**Kick-off: slider-type electric linear actuator, 24 V, 1,000 N, 333 mm stroke**

Makers of recliners and TV cabinets want a drive whose overall length never changes: a carriage travels along a fixed track. We plan 20,000 a year.

**Performance**
- 1,000 N push and pull along the track. The furniture carries its own weight.
- 30 mm/s nominal unloaded, at least 18 mm/s at 1,000 N.
- Holds 1,000 N either way without power.
- Duty: 2 minutes on, 18 off. Dry living rooms, 5 to 40 °C, dust and fluff.
- 50 dB(A) at 1 m.

**Room**
- Within 625 x 215 x 95 mm and 3 kg.
- Retracted, the carriage's middle is at most 175 mm from the rear pin.

**Interfaces, fixed by the furniture**
- Rear: a 10 mm pin, lying across the track, through a lug of 6 mm plate. The pin takes the thrust.
- Front: two M6 bolts, 66 mm apart, 527 mm from the pin, into a surface 26 mm below the pin's axis. This end only steadies the drive; allow 100 N along the track.
- Carriage: brackets on both sides, 98 mm between their faces, each with one M8 and an M6 22 mm either side of it, at the pin's height.
- Supply: the existing control box gives 24 V, limited to 5 A, reverses polarity and runs only while a button is held. The lead has two cores and is 1 m long. The drive must stop itself at both ends and be able to leave them again.

**Safety**
- The lead withstands a 60 N pull and a 0.25 N m twist.
- Plastic we mould that directly supports live terminals is UL 94 V-0.

**Cost**
Aim for 24 euros ex works.

**Means**
We are a mid-sized furniture-hardware firm with assembly lines, presses, lathes, mills and moulding machines. Regular suppliers do die casting, forging, sheet metal, powder metallurgy, extrusion, springs, rubber, gear cutting, heat treatment and coating, besides the usual catalogue parts.

## Design

**A screw on the line of the pin**

The brackets' holes and the rear pin are at the same height, so I put the driving force on that line too. Then 1,000 N has no lever that tilts the carriage.

A toothed belt would be quiet. On a pulley of 10 mm radius, though, it needs 10 N m, and 30 mm/s is only 29 rpm there, which means about 70:1 in two stages. A lead screw with a 9 mm lead takes a factor of 7 off that, so one stage is enough. A ball screw doesn't fit 24 euros.

I take a 14 mm trapezoidal screw with a 9 mm lead in three starts. At a friction of 0.08 and with 25 N of guide drag, it needs 1,025 N x 6.25 mm x tan 17.6° = 2.04 N m, an efficiency of 0.72. A single start of 3 mm lead looks tempting because it might hold by itself. Its lead angle is 4.4° against a friction angle of 4.7°, and if grease brings friction down to 0.05, that angle is 3.0° and the load runs back. Its efficiency would also be only 0.48.

The screw mustn't buckle with the carriage far out. From bearing to nut is 461 mm and the thinnest section is 10 mm, so π² x 205,000 x 491 / 461² gives 4.7 kN.

**Where the motor can go**

The motor is a bought brushed one, 58 x 85 mm, giving 0.35 N m at 3.5 A and 2,100 rpm free. In line behind the screw it adds its 85 mm and saves the wheel's 16: the drive becomes 634 mm long, over the 625, and the retracted carriage stands some 227 mm from the pin, over the 175. Above the track it must clear the carriage, which puts the top near 112 mm, over the 95. Beside the track it blocks a bracket. So it lies across the gear case, and a worm turns the corner.

A two-start steel worm on a 21-tooth wheel gives 10.5:1: 2,100 / 10.5 x 9 mm is 30 mm/s. A single-start worm that locks would give 21:1 and 15 mm/s. The wheel is acetal, for the sake of noise. The mesh has an efficiency of about 0.75, so with 0.17 N m of brake and bearing drag the motor must give 2.21 / (10.5 x 0.75) = 0.28 N m. It draws 2.8 A and turns at about 1,440 rpm, which is 20 mm/s. The teeth carry 2 x 2.21 N m / 32.7 mm = 135 N.

**Holding still without power**

Neither thread locks, and 1,000 N turns the screw back with 0.9 N m. An electric brake needs current, switching and money. I use a wrap spring instead: a coil of 1.5 mm wire that presses outward in a fixed drum of 30 mm bore. The wheel is free on the screw and drives it through two claws and a pinned dog. When the motor drives, a claw draws the coil in and it slips at 0.15 N m. When the load drives, the dog swells the coil and it locks. Over 48.5 rad of wrap it holds 0.15 x (e^(0.08 x 48.5) - 1) = 7 N m, and 1.6 N m at a friction of 0.05, where the load gives 1.1.

Drum and dog are sintered, because a hexagon outside a round bore, and a dovetailed wing, come straight from the press at this volume. Only the drum's bore is ground, after hardening.

**Getting the thrust to the pin**

One 6301 ball bearing behind the wheel takes thrust both ways. With a 12 mm bore only a quarter of the static rating should act axially. A 6201 has 3.1 kN, which gives 0.78 kN against 1.0; the 6301 gives 4.15 / 4 = 1.04 kN, for a seat 5 mm larger and 2 mm longer. That barely covers the screw's 1,025 N, and the mesh adds its 135 N sideways, so the bearing's maker must confirm it. It sits 18 mm inside the case's rear face, with the pin 16 mm outside, and three ribs per half join the bearing's walls to the fork. Each lug is 8.8 mm thick: 1,000 / (2 x 8.8 x 10) is about 6 MPa on the pin.

The case is PA6-GF30, moulded in two halves that part on the screw's axis, so bearing, drum and track flange lie in half seats and need no machining. Die-cast aluminium at the same walls would add about 0.4 kg, and 2.8 + 0.4 = 3.2 kg is over the mass limit.

**A carriage that reaches round its own rail**

The nut runs inside the track and the brackets sit outside. A rail open on one side would lead the thrust out through one fin, 18 mm off the axis, which bends that fin with 18 N m. I split the track into two extruded profiles with an opening on each side, so two 4 mm fins leave the nut symmetrically. The upper profile widens into a channel for switches and wires.

Carriage, fins and nut are one acetal moulding, which saves a nut and its joint. The 27 mm of thread carries 1,000 N at about 2 MPa. The tunnel needs draft, so narrow undrafted pads with 0.2 mm of play do the guiding up to both ends. Brass inserts stand flush with the ribs, 49 mm from the axis, so that a bracket bears on metal. At full stroke the front rib reaches over the M6 heads, and two notches let it.

An acetal bush ties the profiles at the root, and a PA6 cap ties them at the end. Both steady the screw and form the hard stops. The foot is stamped from 2.5 mm steel, which leaves 1 mm under the carriage's ribs.

**Stopping with two cores**

Each motor lead passes through a changeover switch with a diode, so a tripped switch cuts one direction and leaves the other. A cam in the carriage trips it 3 mm before hard contact, and the drive coasts on for up to 1 mm. A 2.2 ohm resistor brakes the motor: (23.5 - 0.5) / (2.8 + 2.2) = 4.6 A at most, within the switches' 5 A. Plus on the red core must retract. No wire runs to the carriage.

**Closing up, and getting back in**

The wired switch tray slides into the upper profile. Root bush, lower profile and carriage follow, and then the screw with its brake, wheel and bearing is turned into the nut. This group lies down in the motor housing's half seats. The motor winds its worm into mesh from the pod's end and is screwed to the bulkhead. Plugs and strain relief go in, then the cover with six screws, and last the pod cap, end cap, foot and label. For service the label is slit along the seam and the cover comes off. The motor's front screws can't be reached otherwise.

**Against the brief**

- Thrust 1,000 N both ways: the motor suffices by calculation, at 0.28 of 0.35 N m; the 6301 has yet to be confirmed. The wheel's teeth and the case's thrust walls need a warm endurance test at this load.
- Stroke 333 mm: the switches trip 333 mm apart and the coast adds up to 1 mm at each end: met at nominal sizes only. Trips 331 mm apart would count on the coast and could leave it 2 mm short. Play and scatter on the 30° cam can shift each trip by 1.25 / tan 30° = 2.2 mm. Early trips then cost up to 4.4 mm of stroke; a late one leaves 3 - 2.2 = 0.8 mm for the coast, and the carriage can touch its stop. The real shift must be measured, and switches and stops moved to suit, before release.
- Speed: 20 mm/s loaded against 18, met. Unloaded, 30 mm/s is the motor's free speed; brake drag leaves about 29, which is (30 - 29) / 30 = 3% under a nominal figure: met.
- Holding: the coil's grip suffices. The weak spot is the spring's tangs, an estimated 690 MPa at their bends. To be tested.
- Size 565.5 x 191 x 82 mm of 625 x 215 x 95, mass about 2.8 of 3 kg, pin to carriage 158.5 of 175 mm: met, not counting a cover over the travel.
- Interfaces: a 10.2 mm hole and 6.4 mm slot for pin and lug; foot slots 66 mm apart, 527 mm from the pin and 26 mm below it; bracket faces 98 mm apart, with M8 and M6 at 22 mm: met.
- Supply: 2.8 of 5 A at 1,000 N; 1 m two-core lead, self-stopping, and the diodes let it leave both ends: met.
- Front end, 100 N: 100 x 26 / 39.6 = 66 MPa in the foot against its steel's 355, strong enough. The pin has 0.2 mm of play, and when the thrust reverses, a clamped foot would have to bend that far before the pin bears. The upright alone takes 3 x 205,000 x 49.5 x 0.2 / 26³ = 350 N for it, so the foot isn't clamped. Each M6 bolt tightens on a turned steel sleeve, 9 mm across and 0.3 mm taller than the foot is thick, whose 12 mm flange takes the washer's place. In slots 10.6 mm long the foot slides (10.6 - 9) / 2 = 0.8 mm each way: 0.2 for the pin's play and 0.6 for the furniture's holes. Only friction then reaches the foot: met. The sleeves come in the box and, like the furniture's bolts, aren't drawn.
- Duty: 22 W for 120 s warms 0.86 kg of motor by some 7 K; the acetal wheel takes heat from an 11 W mesh. To be tested.
- Noise, lead pull and twist: to be tested.
- V-0: the switch tray's ABS is a V-0 grade, but its supplier must show that the listing reaches down to the tray's 1.2 mm walls.
- Dry rooms with dust: the track's slits are open, so I claim no sealing. Fluff in the grease, wear, and running at 5 and 40 °C are to be tested.
- Cost: not costed; quotes have to be set against the 24 euros. The one-piece carriage, sintered brake parts, moulded case and stamped foot serve it.

One more trade-off: the claws' play costs 0.5 mm of stroke on reversing. Still unsolved is a failed switch: the motor stalls at 5 A and pushes about 2 kN into the hard stop. That is over the bearing's 1.04 kN, so unless its maker allows this rare load, one with a higher axial rating must go in. The end cap then hangs on two screws, and the wheel's teeth carry some 250 N; both need a test. Cap and foot have holes for two more screws. The carriage's ends are unguarded and rely on the hold-to-run button. That doesn't save a child's fingers while someone else presses it, so this need is missed: a fixed cover, slotted for the brackets, must enclose the travel. The brackets bear on the carriage's sides, so the cover has to pass outside them, and their outline isn't given. Once it is, the cover's gaps, size, fixing and cost have to be worked out, within the 0.2 kg that the mass limit leaves.

The model that follows doesn't have this cover and mustn't be released without it.

design.py (build123d, millimetres) builds the pieces and their assembly, and ends with product, the parts list, where each made piece names the folder of its shop programs. Its other words: bodies: what moves as one, the first standing still; joins: how the copies of a body hold; joints: a tree, each at 0 in the pose drawn; flexible: thin and springy; stops: copies that meet at the end of a range; couples: gears, screws, belts and cables; followers: pushed along until they touch; cables: drawn only; order: each copy with the way it comes from, and how far; show: about six seconds of the product at work; stands: false if it is held, hung or bolted down; mounted: what a wall, door or bench holds; carries: the load of its use; yearly: how many are made in a year; spec: the ratings, loads, sizes and flows of such a product; lead: screwed in along its way; aside: pushed off its place meanwhile; drives: what moves each axis; tools: tool points with their payload; tolerances: datums, sizes and fits that matter, by piece. Part 1 of 2:

FILE: design.py
"""Slider-type 24 V linear actuator: worm stage, wrap-spring brake, lead screw, and a carriage that wraps a two-part track.

X runs along the screw from the rear of the gear case, Y along the motor from the case's seam,
and heights are counted from the screw's axis, which lies AXIS_Z above the floor.
"""
from functools import cache
from math import acos, asin, cos, degrees, pi, radians, sin, tan

from build123d import *


AXIS_Z = 26
COAST, OVERRUN = 1, 2  # from a switch's trip to the stroke's end, and from there to the hard stop
STROKE = 333 + 2 * COAST  # the switches trip 333 apart, so that the stroke doesn't count on the coast
THRUST = 1000
SPEED = 30
DRAFT = 0.5
SLOPE = tan(radians(DRAFT))
LEAD_IN, ROOT_R = 0.5, 0.8

# Gear case and motor pod
WALL = 3
CASE_L = 105
CASE_HALF, ROOF_HALF = 42.5, 35  # widths from the seam, below and above the shoulder
SHOULDER_Z = 21
LONG_R, EDGE_R = 5, 2.5
POD_AF = 68
POD_R = POD_AF / 2 / cos(radians(30))
MOTOR_X, MOTOR_Z = POD_R, 22
CASE_TOP = MOTOR_Z + POD_AF / 2
POD_END = 131
POD_END_AF = POD_AF - 2 * POD_END * SLOPE
POD_BORE_AF, POD_SPIGOT_AF = 61.5, 61.1
POD_CAP_GAP, POD_CAP_RIM, POD_CAP_H, POD_CAP_AF = 0.5, 3, 11, 52  # the gap lets the cap seat on the motor
POD_CAP_WALL, POD_CAP_SPIGOT, POD_CAP_WELL_D = 2.4, 3, 11
LIP_W, LIP_H, LIP_PLAY = 1.4, 2, 0.25
SEAM_GAP = 0.4
FORK_X, FORK_R, FORK_W = -16, 16, 24
FORK_HOLE, FORK_SLOT, FORK_LEAD_IN = 10.2, 6.4, 0.8  # for a 10 mm clevis pin and a lug of 6 mm plate
PORT_AT, PORT_D, PORT_BORE, PORT_H = (59, 39.5), 21, 15, 3.5
PORT_TAB_W, PORT_TAB_H = 10.5, 11
LABEL_AT, LABEL_L, LABEL_W, LABEL_T, LABEL_CORNER = (51, 2), 60, 40, 0.2, 1

# Inside the gear case
RIB, TIE = 2.6, 1.6
CRADLE_Z = 14
CASE_SCREWS = [(10, CRADLE_Z), (10, -CRADLE_Z), (73.7, -CRADLE_Z), (49, 44.5), (77, 44.5), (86, 29)]
CORED_BOSSES = CASE_SCREWS[1:4]  # cored from behind as well, in and under the pod
BOSS_D, BOSS_PILOT, BOSS_PILOT_L, BOSS_CLEAR = 8.4, 3.6, 17, 4.8
SCREW_SEAT, WELL_D, WELL_WALL = 31, 8.8, 1.5
CORD_Z, CORD_D = 47, 5
RELIEF_X, RELIEF_NECK, RELIEF_FLANGE, RELIEF_LIP, RELIEF_NOSE = 25.5, 7.6, 10.6, 2, 10
RELIEF_FLAT, RELIEF_SQUEEZE = 8, 0.3  # the flats of its waist, and how much the case pinches them
SOCKET_X, SOCKET_Z, SOCKET_W, SOCKET_H, SOCKET_L = 67, 36, 11, 7.6, 14
PLUG_W, PLUG_H, PLUG_L, PLUG_IN, PLUG_GRIP, POLE_PITCH = 8.6, 4.6, 13, 7, 0.02, 4
WIRE_D, WIRE_SLOT_Z, WIRE_SLOT_W, WIRE_SLOT_L = 1.4, 28, 1.8, 4

# Motor
MOTOR_D, MOTOR_L, MOTOR_PILOT_D = 58, 85, 22
MOTOR_SHAFT_D, MOTOR_SHAFT_L = 8, 20
MOTOR_BOLT_R, MOTOR_BOLT_ANGLE, MOTOR_BOLT, MOTOR_TAP = 20, 25, 5, 10
MOTOR_BOLTS = [(s * MOTOR_BOLT_R * cos(radians(MOTOR_BOLT_ANGLE)), MOTOR_BOLT_R * sin(radians(MOTOR_BOLT_ANGLE))) for s in (1, -1)]  # a driver passes over bearing and brake
MOTOR_SOCKET_R, MOTOR_WASHER_D, MOTOR_WASHER_T, MOTOR_SCREW_L = 18, 15, 1, 12
POD_CAP_SEAT = CASE_HALF + MOTOR_L + WALL - POD_END  # under the cap's screws, from the pod's end

# Worm stage
MODULE, TEETH, WORM_STARTS, HELIX, PRESSURE, BACKLASH = 1.5, 21, 2, 15.5, 20, 0.05
WHEEL_D = MODULE * TEETH / cos(radians(HELIX))
WHEEL_TIP_D = WHEEL_D + 1.6 * MODULE  # stub teeth keep the moulded rim thin
WORM_D = MODULE * WORM_STARTS / sin(radians(HELIX))
WORM_LEAD = pi * WORM_D * tan(radians(HELIX))
WORM_TIP_D, WORM_ROOT_D = WORM_D + 2 * MODULE, WORM_D - 2.5 * MODULE
WORM_GROOVE = 1.3  # width at the root; the steel thread gives most of the backlash, so the plastic teeth stay thick
WORM_HALF, WORM_NECK_D = 10, 7
WORM_HUB_D, WORM_HUB_FROM, WORM_HUB_TO, WORM_BORE_L = 15, -37, -17, 16
WORM_PIN_Y, WORM_PIN_D, WORM_PIN_L = -29, 3, 14
WORM_BUSH_Y, WORM_BUSH_BORE, WORM_BUSH_D, WORM_BUSH_L, WORM_BUSH_GRIP = 15, 6, 12, 10, 0.08
WORM_JOURNAL_D, WORM_END = WORM_BUSH_BORE - 0.15, WORM_BUSH_Y + WORM_BUSH_L
WHEEL_W, WHEEL_WEB, WHEEL_RIM_D, WHEEL_HUB_D, WHEEL_BORE, WHEEL_COLLAR_D = 11, 3, 24.4, 18.6, 14.15, 28

# Wrap-spring brake between wheel and screw; angles count from the dog's narrow wing
BRAKE_X, BRAKE_L, BRAKE_FLOAT = 48, 16, 0.1  # the spring's room, from the wheel's collar to the dog's flange
WHEEL_END_PLAY, CLAW_LEAD_IN = 0.4, 0.3  # the wheel stays free between shim and dog when it is warm
BRAKE_PLAY = 10  # from wing to tang, from tang to claw, and from claw to wing
DRUM_X, DRUM_L, DRUM_BORE, DRUM_AF, DRUM_PLAY = 47.7, 17, 30, 35, 0.2
DRUM_STOP, DRUM_WALL_TOP, DRUM_WALL_GAP = 1.2, 15.5, 21
DOG_BORE, DOG_HUB_D, DOG_D, DOG_FLANGE_D, DOG_FLANGE_T, DOG_WING = 14.1, 18, 25.8, 29, 2.5, 24
SPRING_WIRE, SPRING_TURNS, SPRING_PITCH, SPRING_PRELOAD, TANG_BEND_R = 1.5, 8, 1.85, 120, 2.25
SPRING_R, TANG_TIP_R = (DRUM_BORE - SPRING_WIRE) / 2, WHEEL_HUB_D / 2
TANG_LEAN = 15  # toward the coil's middle, so that a claw meets the tang with its flank wherever the wheel floats
TANG_HALF = degrees(asin(SPRING_WIRE / 2 / TANG_TIP_R))
TANG_AT = DOG_WING + BRAKE_PLAY + TANG_HALF
TANG_LEAD = degrees(asin(TANG_BEND_R / (SPRING_R - TANG_BEND_R)))  # what a tang's bend takes off the coil
TANG_L = TANG_BEND_R / tan(radians(TANG_LEAD)) - TANG_TIP_R
SPRING_WRAP = 360 * SPRING_TURNS - 2 * (TANG_AT + TANG_LEAD)
CLAW_FROM = TANG_AT + TANG_HALF + BRAKE_PLAY
WING_UNDERCUT = 10  # of the narrow wing's flank to the tang that it meets, so that it bears at the tang's bend
SINTER_LAND = 0.2  # beside a chamfer, for the punch's edge
DRIVE_PIN_X, DRIVE_PIN_D, DRIVE_PIN_L = BRAKE_X + BRAKE_L / 2, 4, 24

# Lead screw Tr14 x 9 (P3) to ISO 2904 and its 6301 bearing
SCREW_D, SCREW_ROOT_D, SCREW_LEAD, SCREW_STARTS, FLANK = 14, 10.5, 9, 3, 15
SCREW_PITCH = SCREW_LEAD / SCREW_STARTS
SCREW_GROOVE, NUT_GROOVE = 1.05, 1.15  # widths at the root
THREAD_LEAD_IN = 2  # the cones on which screw and nut meet
NUT_BORE, NUT_ROOT_D, NUT_D, NUT_L, NUT_CLEAR_D = 11, 14.5, 20, 27, 15
BEARING_X, BEARING_BORE, BEARING_D, BEARING_W, BEARING_RING_D = 18, 12, 37, 12, 19.5
BEARING_SHOULDER_D, BEARING_END_PLAY = 26, 0.3
SHIM_D, SHIM_T = 18, 1.5
SCREW_SHOULDER = BEARING_X + BEARING_W + SHIM_T
TAIL_X, TAIL_D, TAIL_PITCH, TAIL_RELIEF_D, TAIL_RELIEF = 4, 10, 1.5, 7.8, 3
JOURNAL_X = BEARING_X + 1
WASHER_BORE, WASHER_D, WASHER_T, LOCK_NUT_ROOM = 10.5, 18, 1.6, 10.2
THREAD_FROM, THREAD_TURNS, THREAD_RELIEF = 149, 40, 14
THREAD_TO = THREAD_FROM + THREAD_TURNS * SCREW_LEAD
TIP_D, TIP_X = 10, 522
CENTRE_DEPTH = 3

# Track
TRACK_FROM, TRACK_TO = 88, 523.5
TRACK_L = TRACK_TO - TRACK_FROM
TRACK_Y, TRACK_Z, TRACK_R = 18, 17, 1.5
CHANNEL_Y, CHANNEL_Z = 38, 5.5
SLIT = 6
GROOVE_PITCH, GROOVE_W, GROOVE_DEPTH = 5, 1.5, 0.7
TRACK_WALL, SHELF_T, SHELF_Y = 1.8, 1.3, 25
PORT_Y, PORT_Z = 11.5, 13
PORTS = [(y, z) for z in (PORT_Z, -PORT_Z) for y in (PORT_Y, -PORT_Y)]  # the screw ports, and the holes of root bush, end cap and foot
SCREW_PORT_D, SCREW_PORT_MOUTH, SCREW_PORT_WALL = 4, 2.2, 1.6
TRACK_SCREW_CLEAR = 5.5
CARRIER_SCREW_AT, CARRIER_SCREW_D, CARRIER_SCREW_HOLE, CARRIER_SCREW_HEAD = (134, 24.5), 2.2, 2.5, 4.2

# Carriage
CARRIAGE_X, CARRIAGE_L, CARRIAGE_W, CARRIAGE_H = 142.5, 68, 96, 45
CARRIAGE_RIB, RIB_PROUD, MIDDLE_RIB_X = 3.2, 1, 11.3
SKIN, DECK_Z, HUMP_R = 3, 13, 5
SLIDE_PLAY, PAD_PLAY, PAD_W, TUNNEL_LEAD_IN = 0.35, 0.2, 3, 1
PADS = [(-13, TRACK_Z), (13, TRACK_Z), (32, TRACK_Z), (-13, -TRACK_Z), (13, -TRACK_Z), (-TRACK_Y, 11), (-TRACK_Y, -11), (TRACK_Y, -11), (CHANNEL_Y, 11)]
FIN_T, GUIDE_T = 4, 2.6
FIXING_Y = CARRIAGE_W / 2 + RIB_PROUD  # a bracket bears on the inserts, which stand as high as the ribs
INSERT_L, INSERT_PITCH, INSERT_ROOM = 10, 22, 0.5
INSERT_HOLES = {8: 9.6, 6: 8}  # by thread, as the inserts' makers ask
FIXINGS = [(0, 8, 16), (-INSERT_PITCH, 6, 14), (INSERT_PITCH, 6, 14)]  # x, thread, boss
BOLT_ROOM_W, BOLT_ROOM_Z = 15, 11  # over the foot's M6 bolts and their sleeves' flanges, from the floor
CAM_BACK, CAM_FOOT, CAM_Z, CAM_HALF, CAM_DROP, CAM_ANGLE = 15.5, 4, 13.3, 18, 3, 30
CAM_RAMP = CAM_DROP / tan(radians(CAM_ANGLE))

# Root bush, end cap and foot
COLLAR_HALF, COLLAR_T, COLLAR_WALL, COLLAR_BUSH_D = 22, 4, 2.2, 21.5
SOCKET_PLAY = 0.2  # round the track's ends
COLLAR_GRIP, COLLAR_END_PLAY, MOUTH_PLAY = 0.04, 0.1, 0.1  # the case halves pinch the root bush
CAP_FROM, CAP_TO, CAP_RIM = 518, 526.5, 2
CAP_TAPER_Y, CAP_TAPER = 22, 4.5  # the rim falls back along the switch channel
CAP_BUSH_D, BUSH_PLAY = 16.4, 0.3
FOOT_T, FOOT_BEND_R = 2.5, 2.5
FOOT_BACK, FOOT_FRONT, FOOT_HALF, FOOT_CHAMFER, FOOT_CORNER = -23.5, 7, 43, 5, 1.5  # from the cap's face
UPRIGHT_HALF, UPRIGHT_TOP, UPRIGHT_CORNER = 19, 19, 3
NOTCH_W, NOTCH_END = 4, -7
FOOT_HOLE_Y, FOOT_HOLE_X, FOOT_HOLE_D, FOOT_HOLE_L = 33, -15.5, 9.2, 10.6  # slots for M6 bolts in 9 mm sleeves, on which the foot slides
FOOT_SLOT_X, FOOT_SLOT_L, FOOT_SLOT_W = -2.5, 10, 7

# Limit switches on their carrier
CARRIER_FROM, CARRIER_TO, CARRIER_Y, CARRIER_W, CARRIER_H, CARRIER_WALL = 88, 512, 22, 14, 8, 1.4
CARRIER_Z = TRACK_Z - TRACK_WALL - CARRIER_H
SWITCH_L, SWITCH_H, SWITCH_T, SWITCH_HOLES, SWITCH_HOLE_Y, SWITCH_HOLE_D = 20, 9.5, 6.4, 9.5, 6.6, 2.4
PEG_D = 2.2
RESISTOR_END, RESISTOR_Y, RESISTOR_Z = 38, 4.4, -0.6  # its free lead, from the inner switch
TERMINALS, TERMINAL_L, TERMINAL_W, TERMINAL_T = {"NC": -8.1, "NO": -0.7, "COM": 8.1}, 3, 2.4, 0.5
PLUNGER_X, PLUNGER_R, PLUNGER_L, PLUNGER_T, PLUNGER_GUIDE = 2.5, 1.2, 6.5, 2.8, 1
PLUNGER_FREE, PLUNGER_TRIP, PLUNGER_HOME = 11.7, 10.5, 8  # its tip from the mounting holes
PLUNGER_PARK = PLUNGER_TRIP - COAST * tan(radians(CAM_ANGLE))
SWITCH_Y, SWITCH_Z = CARRIER_Y + SWITCH_HOLE_Y, CARRIER_Z + CARRIER_WALL + SWITCH_T / 2
CAM_Y = SWITCH_Y - (PLUNGER_TRIP + PLUNGER_HOME) / 2  # half way through the overtravel: 1.25 each way for play and scatter
CAM_REACH = CAM_HALF + (PLUNGER_R - (SWITCH_Y - PLUNGER_PARK + PLUNGER_R - CAM_Y) * cos(radians(CAM_ANGLE))) / sin(radians(CAM_ANGLE))
SWITCH_XS = [CARRIAGE_X - CAM_REACH - PLUNGER_X, CARRIAGE_X + STROKE + CAM_REACH - PLUNGER_X]

BASE = (Align.CENTER, Align.CENTER, Align.MIN)
TOP = (Align.CENTER, Align.CENTER, Align.MAX)


# ---------------------------------------------------------------- shared features

def span(u0, u1, v0, v1):
    """Corners of a rectangle between its edges."""
    (u0, u1), (v0, v1) = sorted((u0, u1)), sorted((v0, v1))
    return [(u0, v0), (u1, v0), (u1, v1), (u0, v1)]


def at_y(y):
    """The sketch plane (x, z) at that y; its normal is -Y."""
    return Plane.XZ.offset(-y)


def turned(profile, axis=Axis.Z, rounded=()):
    """A solid of revolution from (radius, place along the axis) points; those in rounded get a fillet."""
    plane = Plane.YX if axis == Axis.X else Plane.XY if axis == Axis.Y else Plane.XZ
    with BuildPart() as body:
        with BuildSketch(plane) as half:
            Polygon(*profile, align=None)
            for corner in rounded:
                fillet(half.vertices().sort_by_distance(corner)[0], ROOT_R)
        revolve(axis=axis)
    return body.part


def drafted(sketch, amount, angle=DRAFT):
    """An extrusion whose sides lean in by the draft angle."""
    face = sketch.faces()[0]
    way = face.normal_at() * (1 if amount > 0 else -1)
    with BuildPart() as prism:
        extrude(sketch, abs(amount), dir=way)
        sides = [side for side in prism.faces() if abs(side.normal_at().dot(way)) < 0.01]
        draft(sides, Plane(face.center(), z_dir=way), angle)
    return prism.part


def drafted_polygon(plane, corners, amount, angle=DRAFT):
    with BuildSketch(plane) as outline:
        Polygon(*corners, align=None)
    return drafted(outline.sketch, amount, angle)


def helical_groove(root_d, open_d, width, flank, lead):
    """One right-handed turn of a thread's groove about Z, starting on +X at z = 0."""
    flare = abs(open_d - root_d) / 2 * tan(radians(flank))
    with BuildPart() as groove:
        with BuildLine() as path:
            Helix(lead, lead, root_d / 2)
        with BuildSketch(Plane.XZ):
            Polygon((root_d / 2, -width / 2), (open_d / 2, -width / 2 - flare), (open_d / 2, width / 2 + flare), (root_d / 2, width / 2), align=None)
        sweep(path=path.line, is_frenet=True)
    return groove.part


def centre_hole(z):
    """The end of a turned profile at a 60 degree centre."""
    return [(CENTRE_DEPTH * tan(radians(30)), z), (0, z - CENTRE_DEPTH)]


def track_outline(grow=0.0):
    """The envelope of both profiles in (y, z): a square round the screw, and the switch channel."""
    y, z = TRACK_Y + grow, TRACK_Z + grow
    with BuildSketch() as outline:
        Polygon((-y, -z), (y, -z), (y, CHANNEL_Z - grow), (CHANNEL_Y + grow, CHANNEL_Z - grow), (CHANNEL_Y + grow, z), (-y, z), align=None)
        fillet(outline.vertices().sort_by_distance((y, CHANNEL_Z - grow))[1:], TRACK_R + grow)
    return outline.sketch


def track_lead_in(mouth, way, play, size=LEAD_IN):
    """The flare of an opening for the track, whose mouth lies at that x and looks that way."""
    with BuildPart() as flare:
        loft([Plane.YZ.offset(mouth - way * size) * track_outline(play), Plane.YZ.offset(mouth) * track_outline(play + size)], ruled=True)
    return flare.part


def sector(r0, r1, a0, a1):
    """A piece of a ring about the origin, between two angles."""
    with BuildSketch() as piece:
        with BuildLine():
            inner, outer = [CenterArc((0, 0), r, 0, a1 - a0) for r in (r0, r1)]
            for end in (0, 1):
                Line(inner @ end, outer @ end)
        make_face()
    return piece.sketch.rotate(Axis.Z, a0)


def plug_outline(grow=0.0):
    """A two-pole plug with one corner cut as its key."""
    with BuildSketch() as outline:
        Rectangle(PLUG_W + 2 * grow, PLUG_H + 2 * grow)
        chamfer(outline.vertices().sort_by_distance((PLUG_W, PLUG_H))[0], 1.2)
    return outline.sketch


# ---------------------------------------------------------------- gear case

def case_block(corners, depth, inset, long_r):
    """A drafted, rounded block from the seam toward -Y, or the room inside it."""
    with BuildPart() as block:
        with BuildSketch(Plane.XZ, mode=Mode.PRIVATE) as outline:
            Polygon(*corners, align=None)
            if inset:
                offset(amount=-inset, kind=Kind.INTERSECTION)
        add(drafted(outline.sketch, depth - inset))
        if long_r:
            fillet(block.edges().group_by(Axis.Y)[0].filter_by(Axis.X), long_r - inset)
        ends = [face for face in block.faces() if abs(face.normal_at().X) > 0.5]
        rim = {edge for face in ends for edge in face.edges() if edge.center().Y < -1 and (long_r or edge.center().Y > inset + 1 - depth)}
        fillet(rim, WALL / 2 if inset else EDGE_R)
    return block.part


@cache
def case_body(inset=0.0, pod=0.0):
    """The -Y half of the gear case as a solid, with the hexagonal pod to that depth."""
    roof = [(0, 0), (CASE_L, 0), (CASE_L, MOTOR_Z), (CASE_L - POD_R / 2, CASE_TOP), (POD_R / 2, CASE_TOP), (0, MOTOR_Z)]
    hexagon = [(MOTOR_X + POD_R * cos(radians(a)), MOTOR_Z + POD_R * sin(radians(a))) for a in range(0, 360, 60)]
    with BuildPart() as body:
        add(case_block(roof, ROOF_HALF, inset, LONG_R))
        if pod:
            add(case_block(hexagon, pod, inset, 0))
        add(case_block(span(0, CASE_L, -AXIS_Z, SHOULDER_Z), CASE_HALF, inset, LONG_R))
    return body.part


@cache
def case_ribs():
    """Bearing cradle, brake cradle, cross walls and screw bosses of a half, drafted from its floor to the seam"""
    rear, front, collar = BEARING_X, BEARING_X + BEARING_W, TRACK_FROM - COLLAR_T
    cradle_top = SHOULDER_Z - WALL + 0.3
    walls = [
        (rear - RIB, rear, -AXIS_Z, cradle_top), (front, front + RIB, -AXIS_Z, cradle_top),  # thrust walls
        *[(0, front + 1, z - RIB / 2, z + RIB / 2) for z in (CRADLE_Z, 0, -CRADLE_Z)],  # from the cradle to the fork
        *[(x, x + WALL, -AXIS_Z, DRUM_WALL_TOP) for x in (DRUM_X - DRUM_STOP, DRUM_X + DRUM_L + DRUM_STOP - WALL)],  # round the brake drum's ends
        *[(x, x + RIB, -AXIS_Z, CASE_SCREWS[-1][1]) for x in (collar - RIB, TRACK_FROM)],  # on both sides of the root bush's flange, up to a boss
        *[(collar - 1, CASE_L, z - TIE / 2, z + TIE / 2) for z in (0, -PORT_Z)],
        (RELIEF_X - RIB / 2, RELIEF_X + RIB / 2, CORD_Z - 7, CASE_TOP),
        (SOCKET_X - TIE / 2, SOCKET_X + TIE / 2, WIRE_SLOT_Z - 3, CASE_TOP),
        *[(x - TIE / 2, x + TIE / 2, z, CASE_TOP) for x, z in CASE_SCREWS[3:5]],  # ties from the bosses to the wall
        *[(x - TIE / 2, x + TIE / 2, -AXIS_Z, z) for x, z in CASE_SCREWS[2:3]],
        *[(x, CASE_L, z - TIE / 2, z + TIE / 2) for x, z in CASE_SCREWS[5:]],
    ]
    grow = CASE_HALF * SLOPE
    with BuildPart() as ribs:
        for x0, x1, z0, z1 in walls:
            add(drafted_polygon(Plane.XZ, span(x0, x1, z0, z1), CASE_HALF, -DRAFT))
        with Locations(*[(x, 0, z) for x, z in CASE_SCREWS]):
            add(turned([(0, 0), (BOSS_D / 2, 0), (BOSS_D / 2 + grow, -CASE_HALF), (0, -CASE_HALF)], Axis.Y))
    return ribs.part


def fork_outline(grow=0.0):
    with BuildSketch() as outline:
        with Locations((FORK_X, 0)):
            Circle(FORK_R + grow)
        Polygon(*span(FORK_X, WALL / 2, -FORK_R - grow, FORK_R + grow), align=None)
    return outline.sketch


@cache
def fork_lug():
    """The -Y lug of the rear fork, for a 10 mm clevis pin."""
    thick = (FORK_W - FORK_SLOT) / 2
    with BuildPart() as lug:
        add(drafted(at_y(-FORK_SLOT / 2) * fork_outline(), thick, 2 * DRAFT))
        fillet(lug.edges().group_by(Axis.Y)[0].sort_by(Axis.X)[:-1], 1.5)
        chamfer(lug.edges().group_by(Axis.Y)[-1].sort_by(Axis.X)[:-1], FORK_LEAD_IN)
        with BuildSketch(at_y(-FORK_SLOT / 2), mode=Mode.PRIVATE) as pockets:  # cored between spokes on the slot's side
            with Locations((FORK_X, 0)):
                Circle(FORK_R - WALL)
            Polygon(*span(FORK_X, -0.5, WALL - FORK_R, FORK_R - WALL), align=None)
            with Locations((FORK_X, 0)):
                Circle(FORK_HOLE / 2 + WALL, mode=Mode.SUBTRACT)
                for angle in (0, 60, 120):
                    Rectangle(4 * FORK_R, RIB, rotation=angle, mode=Mode.SUBTRACT)
            fillet(pockets.vertices(), 0.8)
        for pocket in pockets.sketch.faces():
            add(drafted(pocket, thick - WALL, 2 * DRAFT), mode=Mode.SUBTRACT)
        r, inner, outer = FORK_HOLE / 2, -FORK_SLOT / 2, -FORK_W / 2
        with Locations((FORK_X, 0, 0)):
            add(turned([(0, inner), (r, inner), (r, outer + LEAD_IN), (r + LEAD_IN, outer), (0, outer)], Axis.Y), mode=Mode.SUBTRACT)
    return lug.part


def seam_band(outer, inner, y0, y1):
    """A band that follows the seam between two insets from the skin."""
    with BuildPart() as band:
        for inset, mode in ((outer, Mode.ADD), (inner, Mode.SUBTRACT)):
            with BuildSketch(at_y(y1)) as rim:
                Polygon((0, -AXIS_Z), (CASE_L, -AXIS_Z), (CASE_L, MOTOR_Z), (CASE_L - POD_R / 2, CASE_TOP), (POD_R / 2, CASE_TOP), (0, MOTOR_Z), align=None)
                offset(amount=-inset, kind=Kind.INTERSECTION)
                fillet(rim.vertices(), WALL / 2)
            extrude(amount=y1 - y0, mode=mode)
    return band.part


@cache
def case_seats():
    """The rooms that both halves close round: bearing, brake drum, root bush, track, strain relief and socket."""
    with BuildPart() as seats:
        rear, front, r, shoulder = BEARING_X, BEARING_X + BEARING_W + BEARING_END_PLAY, BEARING_D / 2, BEARING_SHOULDER_D / 2
        add(turned([(0, TAIL_X - 0.5), (LOCK_NUT_ROOM, TAIL_X - 0.5), (LOCK_NUT_ROOM, rear - 3.5), (shoulder, rear - 3.5), (shoulder, rear), (r, rear), (r, front), (shoulder, front), (shoulder, front + 4), (0, front + 4)], Axis.X))
        with BuildSketch(Plane.YZ.offset(DRUM_X - DRUM_PLAY / 2)):
            RegularPolygon((DRUM_AF + DRUM_PLAY) / 2, 6, major_radius=False, rotation=30)
        extrude(amount=DRUM_L + DRUM_PLAY)
        with BuildSketch(Plane.YZ.offset(DRUM_X - 2 * DRUM_STOP)):
            Circle(DRUM_BORE / 2 + 0.3)
            Polygon(*span(-DRUM_WALL_GAP / 2, DRUM_WALL_GAP / 2, 0, DRUM_WALL_TOP + 1), align=None)
        extrude(amount=DRUM_L + 4 * DRUM_STOP)
        flange, catch = TRACK_FROM - COLLAR_T, TRACK_FROM + COLLAR_END_PLAY
        for x0, x1, y, z, taper in (
            (flange - 2 * RIB, flange, TRACK_Y, TRACK_Z + 1.3, 0),  # the root screws' heads
            (flange, catch, COLLAR_HALF - COLLAR_GRIP, COLLAR_HALF - COLLAR_GRIP, 0),
            (TRACK_FROM, CASE_L - WALL, TRACK_Y + COLLAR_WALL - COLLAR_GRIP, TRACK_Z + COLLAR_WALL - COLLAR_GRIP, DRAFT),
        ):
            lean = 2 * y * SLOPE
            with BuildSketch(Plane.YZ.offset(x0), mode=Mode.PRIVATE) as wedge:
                Polygon((-y, -z), (0, -z - lean), (y, -z), (y, z), (0, z + lean), (-y, z), align=None)
            add(drafted(wedge.sketch, x1 - x0, taper) if taper else extrude(wedge.sketch, x1 - x0, mode=Mode.PRIVATE))
        with BuildSketch(Plane.YZ.offset(TRACK_FROM - COLLAR_T - 2 * RIB)):
            y, z, lean = TRACK_Y + MOUTH_PLAY, TRACK_Z + MOUTH_PLAY, CHANNEL_Y * SLOPE
            far, shelf = CHANNEL_Y + SOCKET_PLAY, CHANNEL_Z - SOCKET_PLAY
            Polygon((-y, -z), (0, -z - lean / 2), (y, -z), (y, shelf - lean), (far, shelf), (far, z), (0, z + lean), (-y, z), align=None)
        extrude(amount=CASE_L - TRACK_FROM + 10)
        with BuildSketch(Plane.YZ):
            with Locations((0, CORD_Z)):
                Circle(RELIEF_NECK / 2)
        extrude(amount=RELIEF_X - RIB)
        with BuildSketch(Plane.YZ.offset(RELIEF_X)):
            with Locations((0, CORD_Z)):
                SlotCenterToCenter(RELIEF_FLAT, RELIEF_NECK - RELIEF_SQUEEZE)
        extrude(amount=RIB, both=True)
        with Locations((SOCKET_X, 0, SOCKET_Z)):
            Box(2 * TIE, SOCKET_W + 0.1, SOCKET_H + 0.1)
    return seats.part


def boss_cores(grow=0.0):
    r, top = BOSS_CLEAR / 2 + grow, grow - BOSS_PILOT_L - RIB
    with BuildPart() as cores:
        with Locations(*[(x, 0, z) for x, z in CORED_BOSSES]):
            add(turned([(0, top), (r - 0.3, top), (r, -CASE_HALF), (0, -CASE_HALF)], Axis.Y))
    return cores.part


def make_motor_housing():
    with BuildPart() as room:
        add(case_body(WALL, CASE_HALF))
        add(case_ribs(), mode=Mode.SUBTRACT)
    with BuildPart() as housing:
        add(case_body(pod=POD_END))
        add(fork_lug())
        add(room.part, mode=Mode.SUBTRACT)
        add(seam_band(WALL - LIP_W, WALL - 0.05, 0, LIP_H))  # locates the cover
        with Locations((0, 0, CORD_Z)):
            Box(2 * RELIEF_X, LIP_H, RELIEF_NECK + 0.4, align=(Align.CENTER, Align.MIN, Align.CENTER), mode=Mode.SUBTRACT)
        add(case_seats(), mode=Mode.SUBTRACT)
        with Locations((MOTOR_X, 0, MOTOR_Z)):  # the worm's way in
            r = WORM_HUB_D / 2 + 1
            add(turned([(0, 0), (r + 0.5, 0), (r, -CASE_HALF), (0, -CASE_HALF)], Axis.Y), mode=Mode.SUBTRACT)
        with BuildSketch(Plane((MOTOR_X, -POD_END, MOTOR_Z), x_dir=(1, 0, 0), z_dir=(0, 1, 0)), mode=Mode.PRIVATE) as bore:
            RegularPolygon(POD_BORE_AF / 2, 6, major_radius=False)
            fillet(bore.vertices(), 2)
        add(drafted(bore.sketch, POD_END - CASE_HALF), mode=Mode.SUBTRACT)
        with BuildSketch(at_y(WALL - CASE_HALF)):  # bulkhead: motor pilot, screws and plug
            with Locations((MOTOR_X, MOTOR_Z)):
                Circle(MOTOR_PILOT_D / 2 + 0.05)
                with Locations(*MOTOR_BOLTS):
                    Circle(MOTOR_BOLT / 2 + 0.4)
                with Locations((0, MOTOR_SOCKET_R)):
                    RectangleRounded(PLUG_W + 2, PLUG_H + 2, 1)
        extrude(amount=WALL, mode=Mode.SUBTRACT)
        for x, z in CASE_SCREWS:
            depth = BOSS_PILOT_L if (x, z) in CORED_BOSSES else (CASE_HALF if z < SHOULDER_Z else ROOF_HALF) - WALL - 1
            r = BOSS_PILOT / 2
            with Locations((x, 0, z)):
                add(turned([(0, 0), (r + LEAD_IN, 0), (r, -LEAD_IN), (r - depth * SLOPE, -depth), (0, -depth)], Axis.Y), mode=Mode.SUBTRACT)
        add(boss_cores(), mode=Mode.SUBTRACT)
        with Locations((SOCKET_X, 0, WIRE_SLOT_Z)):  # keeps the motor's wires off the worm
            add(drafted_polygon(Plane.XZ, span(-TIE, TIE, -WIRE_SLOT_W / 2, WIRE_SLOT_W / 2), WIRE_SLOT_L, 2), mode=Mode.SUBTRACT)
    return housing.part


def make_gear_cover():
    with BuildPart() as room:
        add(case_body(WALL).mirror(Plane.XZ))
        add(case_ribs().mirror(Plane.XZ), mode=Mode.SUBTRACT)
        with Locations(*[(x, 0, z) for x, z in CASE_SCREWS]):
            r, floor = WELL_D / 2 + WELL_WALL, SCREW_SEAT - RIB
            add(turned([(0, floor), (r, floor), (r + 0.2, CASE_HALF), (0, CASE_HALF)], Axis.Y), mode=Mode.SUBTRACT)
        with Locations((MOTOR_X, 0, MOTOR_Z)):  # boss of the worm's bush
            r = (WORM_BUSH_D - WORM_BUSH_GRIP) / 2
            add(turned([(r + LEAD_IN, WORM_BUSH_Y), (r + RIB, WORM_BUSH_Y), (r + RIB + 0.25, CASE_HALF), (r - 0.16, CASE_HALF), (r, WORM_END), (r, WORM_BUSH_Y + LEAD_IN)], Axis.Y), mode=Mode.SUBTRACT)
            for s in (1, -1):  # the bush is pressed in up to two ribs
                add(drafted_polygon(at_y(WORM_END), span(s * (r - 1.5), s * (r + 1), -TIE / 2, TIE / 2), WORM_END - ROOF_HALF, -DRAFT), mode=Mode.SUBTRACT)
            tie = drafted_polygon(at_y(WORM_BUSH_Y + 1), span(r + 1, r + 2 * RIB + 0.5, -RIB / 2, RIB / 2), WORM_BUSH_Y + 1 - CASE_HALF, -DRAFT)
            add(tie.rotate(Axis.Y, 42), mode=Mode.SUBTRACT)  # to the corner of the brake's cradle
    with BuildPart() as cover:
        add(case_body().mirror(Plane.XZ))
        add(fork_lug().mirror(Plane.XZ))
        with BuildPart():  # blind collar with two tabs
            with Locations((PORT_AT[0], ROOF_HALF, PORT_AT[1])):
                add(turned([(PORT_BORE / 2, -1), (PORT_D / 2, -1), (PORT_D / 2 - 0.2, PORT_TAB_H), (PORT_BORE / 2 + 0.2, PORT_TAB_H)], Axis.Y))
                for s in (1, -1):
                    add(drafted_polygon(at_y(PORT_TAB_H), span(s * PORT_TAB_W / 2, s * PORT_D, -PORT_D, PORT_D), PORT_TAB_H - PORT_H, 2 * DRAFT), mode=Mode.SUBTRACT)
        add(room.part, mode=Mode.SUBTRACT)
        add(seam_band(WALL - LIP_W - LIP_PLAY, WALL + LIP_PLAY, 0, LIP_H + SEAM_GAP), mode=Mode.SUBTRACT)
        add(seam_band(-1, WALL - LIP_W, 0, SEAM_GAP), mode=Mode.SUBTRACT)
        add(case_seats(), mode=Mode.SUBTRACT)
        with Locations(*[(x, 0, z) for x, z in CASE_SCREWS]):
            r, well = BOSS_CLEAR / 2, WELL_D / 2
            add(turned([(0, 0), (r + 0.3, 0), (r, SCREW_SEAT), (well - 0.2, SCREW_SEAT), (well, CASE_HALF), (0, CASE_HALF)], Axis.Y), mode=Mode.SUBTRACT)
    return cover.part


def hex_lid(across, z0, z1, bevel_h, top_af, radius):
    """A drafted hexagon from z0 to z1 with a bevel at its top and rounded edges."""
    with BuildPart() as lid:
        with BuildSketch(Plane.XY.offset(z0), mode=Mode.PRIVATE) as outline:
            RegularPolygon(across / 2, 6, major_radius=False)
        add(drafted(outline.sketch, z1 - z0, 2 * DRAFT))
        top = lid.faces().sort_by(Axis.Z)[-1]
        chamfer(top.edges(), (across - top_af) / 2, bevel_h, reference=top)
        fillet([edge for edge in lid.edges() if edge.center().Z > z0 + 0.1], radius)
    return lid.part


def pod_cap_room():
    return hex_lid(POD_SPIGOT_AF - 3, -POD_CAP_SPIGOT, POD_CAP_H - POD_CAP_WALL, 4.5, POD_CAP_AF - 2, WALL / 2)


def make_pod_cap():
    """Z points away from the pod, whose end is z = 0."""
    floor, well, bolt = POD_CAP_SEAT - WALL, POD_CAP_WELL_D / 2, MOTOR_BOLT / 2 + 0.5
    with BuildPart() as cap:
        with BuildSketch(Plane.XY.offset(POD_CAP_GAP), mode=Mode.PRIVATE) as spigot:
            RegularPolygon(POD_SPIGOT_AF / 2, 6, major_radius=False)
            fillet(spigot.vertices(), EDGE_R)
        add(drafted(spigot.sketch, -POD_CAP_SPIGOT - POD_CAP_GAP, 2 * DRAFT))
        chamfer(cap.edges().group_by(Axis.Z)[0], LEAD_IN)
        add(hex_lid(POD_END_AF, POD_CAP_GAP, POD_CAP_H, POD_CAP_H - POD_CAP_RIM, POD_CAP_AF, EDGE_R))
        add(pod_cap_room(), mode=Mode.SUBTRACT)
        with PolarLocations(MOTOR_BOLT_R, 2):  # screw wells down to the motor's end shield
            add(turned([(0, floor), (well + 1.8, floor), (well + 2, POD_CAP_H - 2), (0, POD_CAP_H - 2)]))
            add(turned([(0, floor), (bolt, floor), (bolt, POD_CAP_SEAT), (well - 0.2, POD_CAP_SEAT), (well, POD_CAP_H), (0, POD_CAP_H)]), mode=Mode.SUBTRACT)
    return cap.part


def make_label():
    with BuildPart() as label:
        with BuildSketch():
            RectangleRounded(LABEL_L, LABEL_W, LABEL_CORNER)
        extrude(amount=LABEL_T)
    return label.part


def make_strain_relief():
    """Moulded onto the lead; a cross wall of the case pinches its flat waist, so it can neither slide nor turn"""
    neck, flange, waist = RELIEF_NECK / 2, RELIEF_FLANGE / 2, RIB / 2 + 0.1
    lip = [(neck, waist), (flange, waist + 0.1), (flange, waist + RELIEF_LIP - 0.2), (0, waist + RELIEF_LIP)]
    half = [*[(r, -x) for r, x in lip[::-1]], *lip]
    with BuildPart() as relief:
        with BuildSketch(at_y(0)):
            Polygon(*[(x, r) for r, x in half], *[(x, -r) for r, x in half[-2:0:-1]], align=None)
        extrude(amount=RELIEF_FLAT / 2, both=True)
        for s in (1, -1):
            with BuildSketch():
                Polygon(*[(x, s * (RELIEF_FLAT / 2 + r)) for r, x in half], align=None)
            end = revolve(axis=Axis((0, s * RELIEF_FLAT / 2, 0), (1, 0, 0)), revolution_arc=180, mode=Mode.PRIVATE)
            add(end.rotate(Axis((0, s * RELIEF_FLAT / 2, 0), (1, 0, 0)), -90))
        add(turned([(0, -RELIEF_NOSE), (neck - LEAD_IN, -RELIEF_NOSE), (neck, 1 - RELIEF_NOSE), (neck, -waist - 1), (0, -waist - 1)], Axis.X))
        Cylinder(CORD_D / 2, 3 * RELIEF_NOSE, rotation=(0, 90, 0), mode=Mode.SUBTRACT)
    return relief.part


# ---------------------------------------------------------------- drive

def make_worm():
    """Two starts, right-handed, about Z; z = 0 lies over the wheel."""
    hub, neck, tip, journal, bore = WORM_HUB_D / 2, WORM_NECK_D / 2, WORM_TIP_D / 2, WORM_JOURNAL_D / 2, MOTOR_SHAFT_D / 2
    floor = WORM_HUB_FROM + WORM_BORE_L
    with BuildPart() as worm:
        Cylinder(tip, 2 * WORM_HALF, rotation=(0, 0, 45))
        with Locations(*[(0, 0, k * WORM_LEAD / WORM_STARTS) for k in range(-4, 3)]):
            add(helical_groove(WORM_ROOT_D, WORM_TIP_D + 0.4, WORM_GROOVE, PRESSURE, WORM_LEAD), mode=Mode.SUBTRACT)
        add(turned([(0, floor + bore * tan(radians(20))), (bore, floor), (bore, WORM_HUB_FROM + LEAD_IN), (bore + LEAD_IN, WORM_HUB_FROM), (hub - LEAD_IN, WORM_HUB_FROM), (hub, WORM_HUB_FROM + LEAD_IN),
                    (hub, WORM_HUB_TO), (neck, WORM_HUB_TO), (neck, 0), (journal, 0), (journal, WORM_END - LEAD_IN), (journal - LEAD_IN, WORM_END), *centre_hole(WORM_END)]))
        with Locations((0, 0, WORM_PIN_Y)):
            Cylinder(WORM_PIN_D / 2, 2 * WORM_HUB_D, rotation=(0, 90, 0), mode=Mode.SUBTRACT)
    return worm.part


def wheel_blank():
    """The wheel as moulded, about Z; z = 0 lies under the worm. It turns freely on the screw, and drives it by two claws."""
    back, nose = SCREW_SHOULDER + WHEEL_END_PLAY - BRAKE_FLOAT - MOTOR_X, BRAKE_X - BRAKE_FLOAT - MOTOR_X
    hub, rim, bore, collar, tip = WHEEL_HUB_D / 2, WHEEL_RIM_D / 2, WHEEL_BORE / 2, WHEEL_COLLAR_D / 2, WHEEL_TIP_D / 2
    web = [(rim, nose - WHEEL_WEB), (hub, nose - WHEEL_WEB)]
    with BuildPart() as blank:
        add(turned([(bore, 0), (bore + 0.09, nose - LEAD_IN), (bore + 0.6, nose), (collar - 0.1, nose), (collar, WHEEL_W / 2), (tip, WHEEL_W / 2), (tip - 0.12, -WHEEL_W / 2),
                    (rim + 0.2, -WHEEL_W / 2), *web, (hub - 0.2, back), (bore + 0.09, back)], rounded=web))
        with BuildSketch(Plane.XY.offset(nose), mode=Mode.PRIVATE) as outline:
            add(sector(hub, DOG_D / 2, CLAW_FROM, 180 - CLAW_FROM))
            fillet(outline.vertices(), 1)
        with BuildPart(mode=Mode.PRIVATE) as claw:
            add(drafted(outline.sketch, BRAKE_L - 2 * BRAKE_FLOAT))
            chamfer(claw.edges().group_by(Axis.Z)[-1], CLAW_LEAD_IN)
        with PolarLocations(0, 2, BRAKE_PLAY):
            add(claw.part)
    return blank.part


def make_worm_wheel():
    pitch_r = WHEEL_D / 2
    transverse = tan(radians(PRESSURE)) / cos(radians(HELIX))
    base_r = pitch_r / (1 + transverse ** 2) ** 0.5
    root_r, out_r = pitch_r - 1.25 * MODULE, WHEEL_TIP_D / 2 + 0.2
    twist = degrees((WHEEL_W + 2) * tan(radians(HELIX)) / pitch_r)

    def flank(r, side):
        involute = lambda radius: tan(a := acos(min(1, base_r / radius))) - a
        angle = pi / 2 / TEETH + BACKLASH / WHEEL_D + involute(r) - involute(pitch_r)
        return r * cos(angle), side * r * sin(angle)

    radii = [root_r + (out_r - root_r) * k / 8 for k in range(9)]
    with BuildSketch(Plane.XY.offset(-WHEEL_W / 2 - 1).rotated((0, 0, -twist / 2))) as gap:
        with BuildLine():
            for side in (1, -1):
                Spline(*[flank(r, side) for r in radii])
            for r in (root_r, out_r):
                Line(flank(r, 1), flank(r, -1))
        make_face()
    with BuildPart() as wheel:
        add(wheel_blank())
        with PolarLocations(0, TEETH, 180 / TEETH):
            add(Solid.extrude_linear_with_rotation(gap.sketch.face(), (0, 0, 0), (0, 0, WHEEL_W + 2), twist), mode=Mode.SUBTRACT)
    return wheel.part


def make_lead_screw():
    """About Z, which is the product's X."""
    # the thread is cut and has a run-out groove, where a screw works would roll it
    r, tail, relief, journal, tip = SCREW_D / 2, TAIL_D / 2, TAIL_RELIEF_D / 2, BEARING_BORE / 2, TIP_D / 2
    with BuildPart() as turn:
        Cylinder(r, SCREW_LEAD, rotation=(0, 0, 60), align=BASE)
        with Locations(*[(0, 0, k * SCREW_PITCH) for k in range(-SCREW_STARTS, SCREW_STARTS + 1)]):
            add(helical_groove(SCREW_ROOT_D, SCREW_D + 0.4, SCREW_GROOVE, FLANK, SCREW_LEAD), mode=Mode.SUBTRACT)
    with BuildPart() as last_turn:
        add(turn.part)
        add(turned([(tip, SCREW_LEAD), (r + 1, SCREW_LEAD), (r + 1, SCREW_LEAD - THREAD_LEAD_IN - 1)]), mode=Mode.SUBTRACT)
    turns = [turn.part] * (THREAD_TURNS - 1) + [last_turn.part]
    with BuildPart() as shank:
        add(turned([(0, TAIL_X), (tail - 1, TAIL_X), (tail, TAIL_X + 1), (tail, JOURNAL_X - TAIL_RELIEF), (relief, JOURNAL_X - TAIL_RELIEF), (relief, JOURNAL_X), (journal - LEAD_IN, JOURNAL_X),
                    (journal, JOURNAL_X + LEAD_IN), (journal, SCREW_SHOULDER), (r - 0.3, SCREW_SHOULDER), (r, SCREW_SHOULDER + 0.3), (r, THREAD_FROM - THREAD_RELIEF), (tip, THREAD_FROM - THREAD_RELIEF), (tip, THREAD_FROM), (0, THREAD_FROM)]))
        with Locations((0, 0, DRIVE_PIN_X)):
            Cylinder(DRIVE_PIN_D / 2, 2 * SCREW_D, rotation=(90, 0, 0), mode=Mode.SUBTRACT)
    end = turned([(0, THREAD_TO), (tip, THREAD_TO), (tip, TIP_X - 1), (tip - 1, TIP_X), *centre_hole(TIP_X)])
    with BuildPart() as screw:
        add(shank.part.fuse(*[Pos(0, 0, THREAD_FROM + k * SCREW_LEAD) * part for k, part in enumerate(turns)], end, glue=True), clean=False)
    return screw.part


def sintered_bore(d, z0, z1, stock=0.0):
    """A bore about Z with a lead-in at each end, less any stock for grinding."""
    r, mouth = (d - stock) / 2, d / 2 + SINTER_LAND
    return turned([(0, z0), (mouth + LEAD_IN, z0), (mouth, z0 + LEAD_IN), (r, z0 + LEAD_IN), (r, z1 - LEAD_IN), (mouth, z1 - LEAD_IN), (mouth + LEAD_IN, z1), (0, z1)])


def drum_outline():
    with BuildSketch() as outline:
        RegularPolygon(DRUM_AF / 2, 6, major_radius=False)
        fillet(outline.vertices(), 2)
    return outline.sketch


def make_brake_drum(stock=0.0):
    """The spring presses outward on its ground bore; its hexagon keeps it from turning in the case."""
    with BuildPart() as drum:
        extrude(drum_outline(), DRUM_L)
        add(sintered_bore(DRUM_BORE, 0, DRUM_L, stock), mode=Mode.SUBTRACT)
    return drum.part


def dog_outline():
    """A hub with a narrow, dovetailed wing between the spring's tangs, and a wide one between the wheel's claws."""
    meets, wide = TANG_AT - BRAKE_PLAY, CLAW_FROM - BRAKE_PLAY
    bend = Vector(TANG_TIP_R + TANG_L, -SPRING_WIRE / 2).rotate(Axis.Z, meets)
    flare = tan(radians(meets + WING_UNDERCUT))
    apex = bend.X - bend.Y / flare
    with BuildSketch() as outline:
        Polygon((apex, 0), (apex + DOG_D, -DOG_D * flare), (apex + DOG_D, DOG_D * flare), align=None)
        Circle(DOG_D / 2, mode=Mode.INTERSECT)
        Circle(DOG_HUB_D / 2)
        add(sector(DOG_HUB_D / 2 - 1, DOG_D / 2, 180 - wide, 180 + wide))
        corners = [v for v in outline.vertices() if abs(v.Y) > 1]
        fillet(corners, LEAD_IN)
    return outline.sketch


def make_brake_dog(drilled=True):
    """Pinned to the screw, about Z. Driven by the load, it pushes a tang back into the coil, which swells and locks in the drum;
    driven by the motor, a claw draws a tang on, which frees the coil, and the other claw turns the wide wing."""
    with BuildPart() as dog:
        extrude(dog_outline(), BRAKE_L)
        with Locations((0, 0, BRAKE_L)):
            Cylinder(DOG_FLANGE_D / 2, DOG_FLANGE_T, align=BASE)
        add(sintered_bore(DOG_BORE, 0, BRAKE_L + DOG_FLANGE_T), mode=Mode.SUBTRACT)
        if drilled:
            with Locations((0, 0, DRIVE_PIN_X - BRAKE_X)):
                Cylinder(DRIVE_PIN_D / 2, 2 * DOG_D, rotation=(0, 90, 0), mode=Mode.SUBTRACT)
    return dog.part


def make_brake_spring():
    """A coil about Z with a tang bent inward at each end, as it sits in the drum."""
    with BuildLine() as coil:
        Helix(SPRING_PITCH, SPRING_PITCH * SPRING_WRAP / 360, SPRING_R)
    path = coil.line.edges()
    for end, way in ((0, -1), (1, 1)):
        at, heading = coil.line @ end, way * (coil.line % end)
        inward = Vector(-at.X, -at.Y, -way * SPRING_R * tan(radians(TANG_LEAN))).normalized()
        with BuildLine(Plane(at, x_dir=heading, z_dir=heading.cross(inward))) as tang:
            bend = CenterArc((0, TANG_BEND_R), TANG_BEND_R, -90, 90 + TANG_LEAD)
            Line(bend @ 1, bend @ 1 + TANG_L * (bend % 1))
        path += tang.line.edges()
    wire = Wire(path).rotate(Axis.Z, TANG_AT + TANG_LEAD)
    with BuildPart() as spring:
        with BuildSketch(Plane(wire @ 0, z_dir=wire % 0)):
            Circle(SPRING_WIRE / 2)
        sweep(path=wire)
    return spring.part


# ---------------------------------------------------------------- track and carriage

def track_section(upper):
    """A profile in (y, z), broad face up. The upper one widens into the switch channel."""
    ceiling, inside = TRACK_Z - TRACK_WALL, TRACK_Y - TRACK_WALL
    port_r = SCREW_PORT_D / 2 + SCREW_PORT_WALL
    if upper:
        side = [(CHANNEL_Y - TRACK_WALL, ceiling), (CHANNEL_Y - TRACK_WALL, CHANNEL_Z + SHELF_T), (SHELF_Y, CHANNEL_Z + SHELF_T), (SHELF_Y, CHANNEL_Z), (CHANNEL_Y, CHANNEL_Z), (CHANNEL_Y, TRACK_Z)]
    else:
        side = [(inside, ceiling), (inside, SLIT / 2), (TRACK_Y, SLIT / 2), (TRACK_Y, TRACK_Z)]
    with BuildSketch() as section:
        Polygon((-TRACK_Y, TRACK_Z), (-TRACK_Y, SLIT / 2), (-inside, SLIT / 2), (-inside, ceiling), *side, align=None)
        fillet([v for v in section.vertices() if v.Y > TRACK_Z - 0.1 or v.X > CHANNEL_Y - 0.1], TRACK_R)
        fillet([v for v in section.vertices() if v.Y < SLIT / 2 + 0.1 or abs(v.X - SHELF_Y) < 0.1], 0.5)
        for s in (1, -1):  # screw ports
            with Locations((s * PORT_Y, PORT_Z)):
                Circle(port_r)
            Polygon(*span(s * (PORT_Y - port_r), s * (PORT_Y + port_r if upper and s > 0 else inside), PORT_Z, ceiling), align=None)
            with Locations((s * PORT_Y, PORT_Z)):
                Circle(SCREW_PORT_D / 2, mode=Mode.SUBTRACT)
                Rectangle(SCREW_PORT_MOUTH, port_r + 1, rotation=-s * 30, align=(Align.CENTER, Align.MAX), mode=Mode.SUBTRACT)
        if upper:  # bead that keeps the switch carrier in its channel
            with Locations((CARRIER_Y - 0.9, ceiling)):
                RectangleRounded(1.4, 2.4, 0.5)
        with Locations((0, TRACK_Z)), GridLocations(GROOVE_PITCH, 0, 3, 1):
            RectangleRounded(GROOVE_W, 2 * GROOVE_DEPTH, 0.4, mode=Mode.SUBTRACT)
    return section.sketch


def make_upper_track():
    with BuildPart() as track:
        with BuildSketch(Plane.YZ):
            add(track_section(upper=True))
        extrude(amount=TRACK_L)
        with Locations((CARRIER_SCREW_AT[0] - TRACK_FROM, CARRIER_SCREW_AT[1], TRACK_Z)):
            CounterSinkHole(CARRIER_SCREW_HOLE / 2, CARRIER_SCREW_HEAD / 2, TRACK_WALL + 1, 90)
    return track.part


def make_lower_track():
    with BuildPart() as track:
        with BuildSketch(Plane.YZ):
            add(track_section(upper=False))
        extrude(amount=TRACK_L)
    return track.part


def bolt_rooms(length):
    """Two notches under the carriage's front rib, from behind it toward +X, which let it run over the foot's bolts"""
    with BuildPart() as rooms:
        for s in (1, -1):
            with BuildSketch(Plane.YZ.offset(CARRIAGE_L / 2 - CARRIAGE_RIB - 1), mode=Mode.PRIVATE) as notch:
                with Locations((s * FOOT_HOLE_Y, -AXIS_Z)):
                    RectangleRounded(BOLT_ROOM_W, 2 * BOLT_ROOM_Z, 2)
            add(drafted(notch.sketch, length, -2 * DRAFT))
    return rooms.part

def carriage_moulding(bore=NUT_BORE):
    """Frame, fins and nut in one piece, before the thread is cut."""
    half, side_y = CARRIAGE_L / 2, CARRIAGE_W / 2
    wrap = SLIDE_PLAY + SKIN
    end_rib = half - CARRIAGE_RIB / 2
    rib_xs = [-end_rib, -MIDDLE_RIB_X, MIDDLE_RIB_X, end_rib]
    shelf = CHANNEL_Z - SLIDE_PLAY

    def sideways(corners, reach, radius):
        with BuildPart() as block:
            add(drafted_polygon(Plane.XZ, corners, abs(reach)))
            fillet(block.edges().group_by(Axis.Y)[0].filter_by(Axis.X), radius)
        return block.part if reach < 0 else block.part.mirror(Plane.XZ)

    def side_pockets(side, floor, z0, z1):
        with BuildPart() as pockets:
            for a, b in zip(rib_xs, rib_xs[1:]):
                add(drafted_polygon(at_y(-side_y), span(a + CARRIAGE_RIB / 2 - 0.3, b - CARRIAGE_RIB / 2 + 0.3, z0, z1), floor - side_y))
            for x, _, boss in FIXINGS:
                with Locations((x, 0, 0)):
                    add(turned([(0, -side_y), (boss / 2, -side_y), (boss / 2 + side_y * SLOPE, 0), (0, 0)], Axis.Y), mode=Mode.SUBTRACT)
                    add(drafted_polygon(Plane.XZ, span(-RIB / 2, RIB / 2, -DECK_Z, DECK_Z), side_y), mode=Mode.SUBTRACT)
        return pockets.part if side < 0 else pockets.part.mirror(Plane.XZ)

    with BuildPart() as carriage:
        for s in (1, -1):
            add(sideways(span(-half, half, -TRACK_Z - wrap, TRACK_Z + wrap), s * (TRACK_Y + wrap), HUMP_R))
            add(sideways(span(-half, half, -DECK_Z, DECK_Z), s * side_y, 0.5))
            for x in rib_xs:
                add(sideways(span(x - CARRIAGE_RIB / 2, x + CARRIAGE_RIB / 2, -CARRIAGE_H / 2, CARRIAGE_H / 2), s * FIXING_Y, 2))
        add(sideways(span(-half, half, 0, TRACK_Z + wrap), CHANNEL_Y + wrap, HUMP_R))
        add(bolt_rooms(2 * CARRIAGE_RIB), mode=Mode.SUBTRACT)
        # cored side faces with three bosses each
        for side, floor, z0, z1 in ((-1, TRACK_Y, 1, DECK_Z - SKIN), (-1, TRACK_Y, SKIN - DECK_Z, -1), (1, TRACK_Y, SKIN - DECK_Z, shelf - SKIN), (1, CHANNEL_Y, shelf, DECK_Z - SKIN)):
            add(side_pockets(side, floor + wrap, z0, z1), mode=Mode.SUBTRACT)
        for x, thread, boss in FIXINGS:
            seat, core, step = INSERT_HOLES[thread] / 2, thread / 2 - 0.1, FIXING_Y - INSERT_L - INSERT_ROOM
            pad = [(0, side_y), (boss / 2 - 0.2, side_y), (boss / 2 - 0.3, FIXING_Y), (0, FIXING_Y)]
            hole = [(0, FIXING_Y), (seat + INSERT_L * SLOPE / 2, FIXING_Y), (seat - INSERT_L * SLOPE / 2, step), (core, step), (core - 0.2, TRACK_Y + wrap), (0, TRACK_Y + wrap)]
            for s in (1, -1):
                with Locations((x, 0, 0)):
                    add(turned([(r, s * y) for r, y in pad], Axis.Y))
                    add(turned([(r, s * y) for r, y in hole], Axis.Y), mode=Mode.SUBTRACT)
        # the tunnel for the track, drafted to both ends, less the nut, its fins and guides and the switch cam
        with BuildPart(mode=Mode.SUBTRACT):
            add(drafted(Plane.YZ * track_outline(SLIDE_PLAY), -half, -DRAFT))
            with BuildSketch(Plane.YZ):  # narrow pads without draft guide it up to both ends
                with Locations(*PADS):
                    Rectangle(PAD_W, PAD_W)
                add(track_outline(PAD_PLAY), mode=Mode.SUBTRACT)
            extrude(amount=-half, mode=Mode.SUBTRACT)
            add(track_lead_in(-half, -1, PAD_PLAY, TUNNEL_LEAD_IN))
            add(drafted_polygon(Plane.YZ, span(-TRACK_Y - 2, TRACK_Y + 2, -FIN_T / 2, FIN_T / 2), -half), mode=Mode.SUBTRACT)
            with BuildPart(mode=Mode.SUBTRACT):  # the guides that back the profiles from inside
                with BuildSketch(Plane.XZ) as guides:
                    guide = TRACK_Z - TRACK_WALL - PAD_PLAY
                    Polygon(*span(-half, 0, -guide, guide), align=None)
                    chamfer(guides.vertices().group_by(Axis.X)[0], TUNNEL_LEAD_IN)
                extrude(amount=GUIDE_T, both=True)
                add(drafted_polygon(Plane.YZ, span(-GUIDE_T / 2, GUIDE_T / 2, -TRACK_Z, TRACK_Z), -half), mode=Mode.INTERSECT)
            add(turned([(0, 0), (NUT_D / 2, 0), (NUT_D / 2 - half * SLOPE, -half), (0, -half)], Axis.X), mode=Mode.SUBTRACT)
            add(drafted_polygon(Plane.YZ, span(CAM_BACK, TRACK_Y + 2, CAM_FOOT, CAM_FOOT + SKIN), -CAM_HALF - CAM_RAMP), mode=Mode.SUBTRACT)
            with BuildPart(mode=Mode.SUBTRACT) as cam:
                add(drafted_polygon(Plane.YZ, span(CAM_BACK, CAM_Y + CAM_HALF * SLOPE, CAM_FOOT + 1, CAM_Z), -CAM_HALF - CAM_RAMP))
                nose = cam.faces().sort_by(Axis.X)[0]
                chamfer(nose.edges().sort_by(Axis.Y)[-1], CAM_DROP, CAM_RAMP, reference=nose)
            mirror(about=Plane.YZ)
        add(turned([(0, -half), (NUT_CLEAR_D / 2 + 0.4, -half), (NUT_CLEAR_D / 2, half - NUT_L - THREAD_LEAD_IN), (bore / 2, half - NUT_L), (bore / 2, half), (0, half)], Axis.X), mode=Mode.SUBTRACT)
    return carriage.part


NUT_PHASE = (THREAD_FROM + SCREW_PITCH / 2 - CARRIAGE_X) % SCREW_PITCH  # where a groove of the nut crosses +Y


def make_carriage():
    first = int((CARRIAGE_L / 2 - NUT_L - SCREW_LEAD) // SCREW_PITCH) - 1
    with BuildPart() as carriage:
        add(carriage_moulding())
        # the thread is cut, as the moulds have no unscrewing core
        with Locations(*[Plane.YZ.offset(NUT_PHASE + k * SCREW_PITCH) for k in range(first, int(CARRIAGE_L / 2 // SCREW_PITCH) + 1)]):
            add(helical_groove(NUT_ROOT_D, NUT_BORE - 0.4, NUT_GROOVE, FLANK, SCREW_LEAD), mode=Mode.SUBTRACT)
    return carriage.part


def bush(outside, bore, root, tip):
    """A drafted boss about X from root to tip, and its bore with a lead-in at the tip."""
    way = 1 if tip > root else -1
    boss = turned([(0, root), (outside / 2 + 0.2, root), (outside / 2, tip), (0, tip)], Axis.X)
    hole = turned([(0, root), (bore / 2, root), (bore / 2 + abs(tip - root) * SLOPE, tip - way * LEAD_IN), (bore / 2 + 0.7, tip), (0, tip)], Axis.X)
    return boss, hole


def boss_root(piece):
    """The edge where a bush's boss stands on the face x = 0."""
    return piece.edges().filter_by(GeomType.CIRCLE).filter_by(lambda edge: edge.arc_center.length < 0.01)
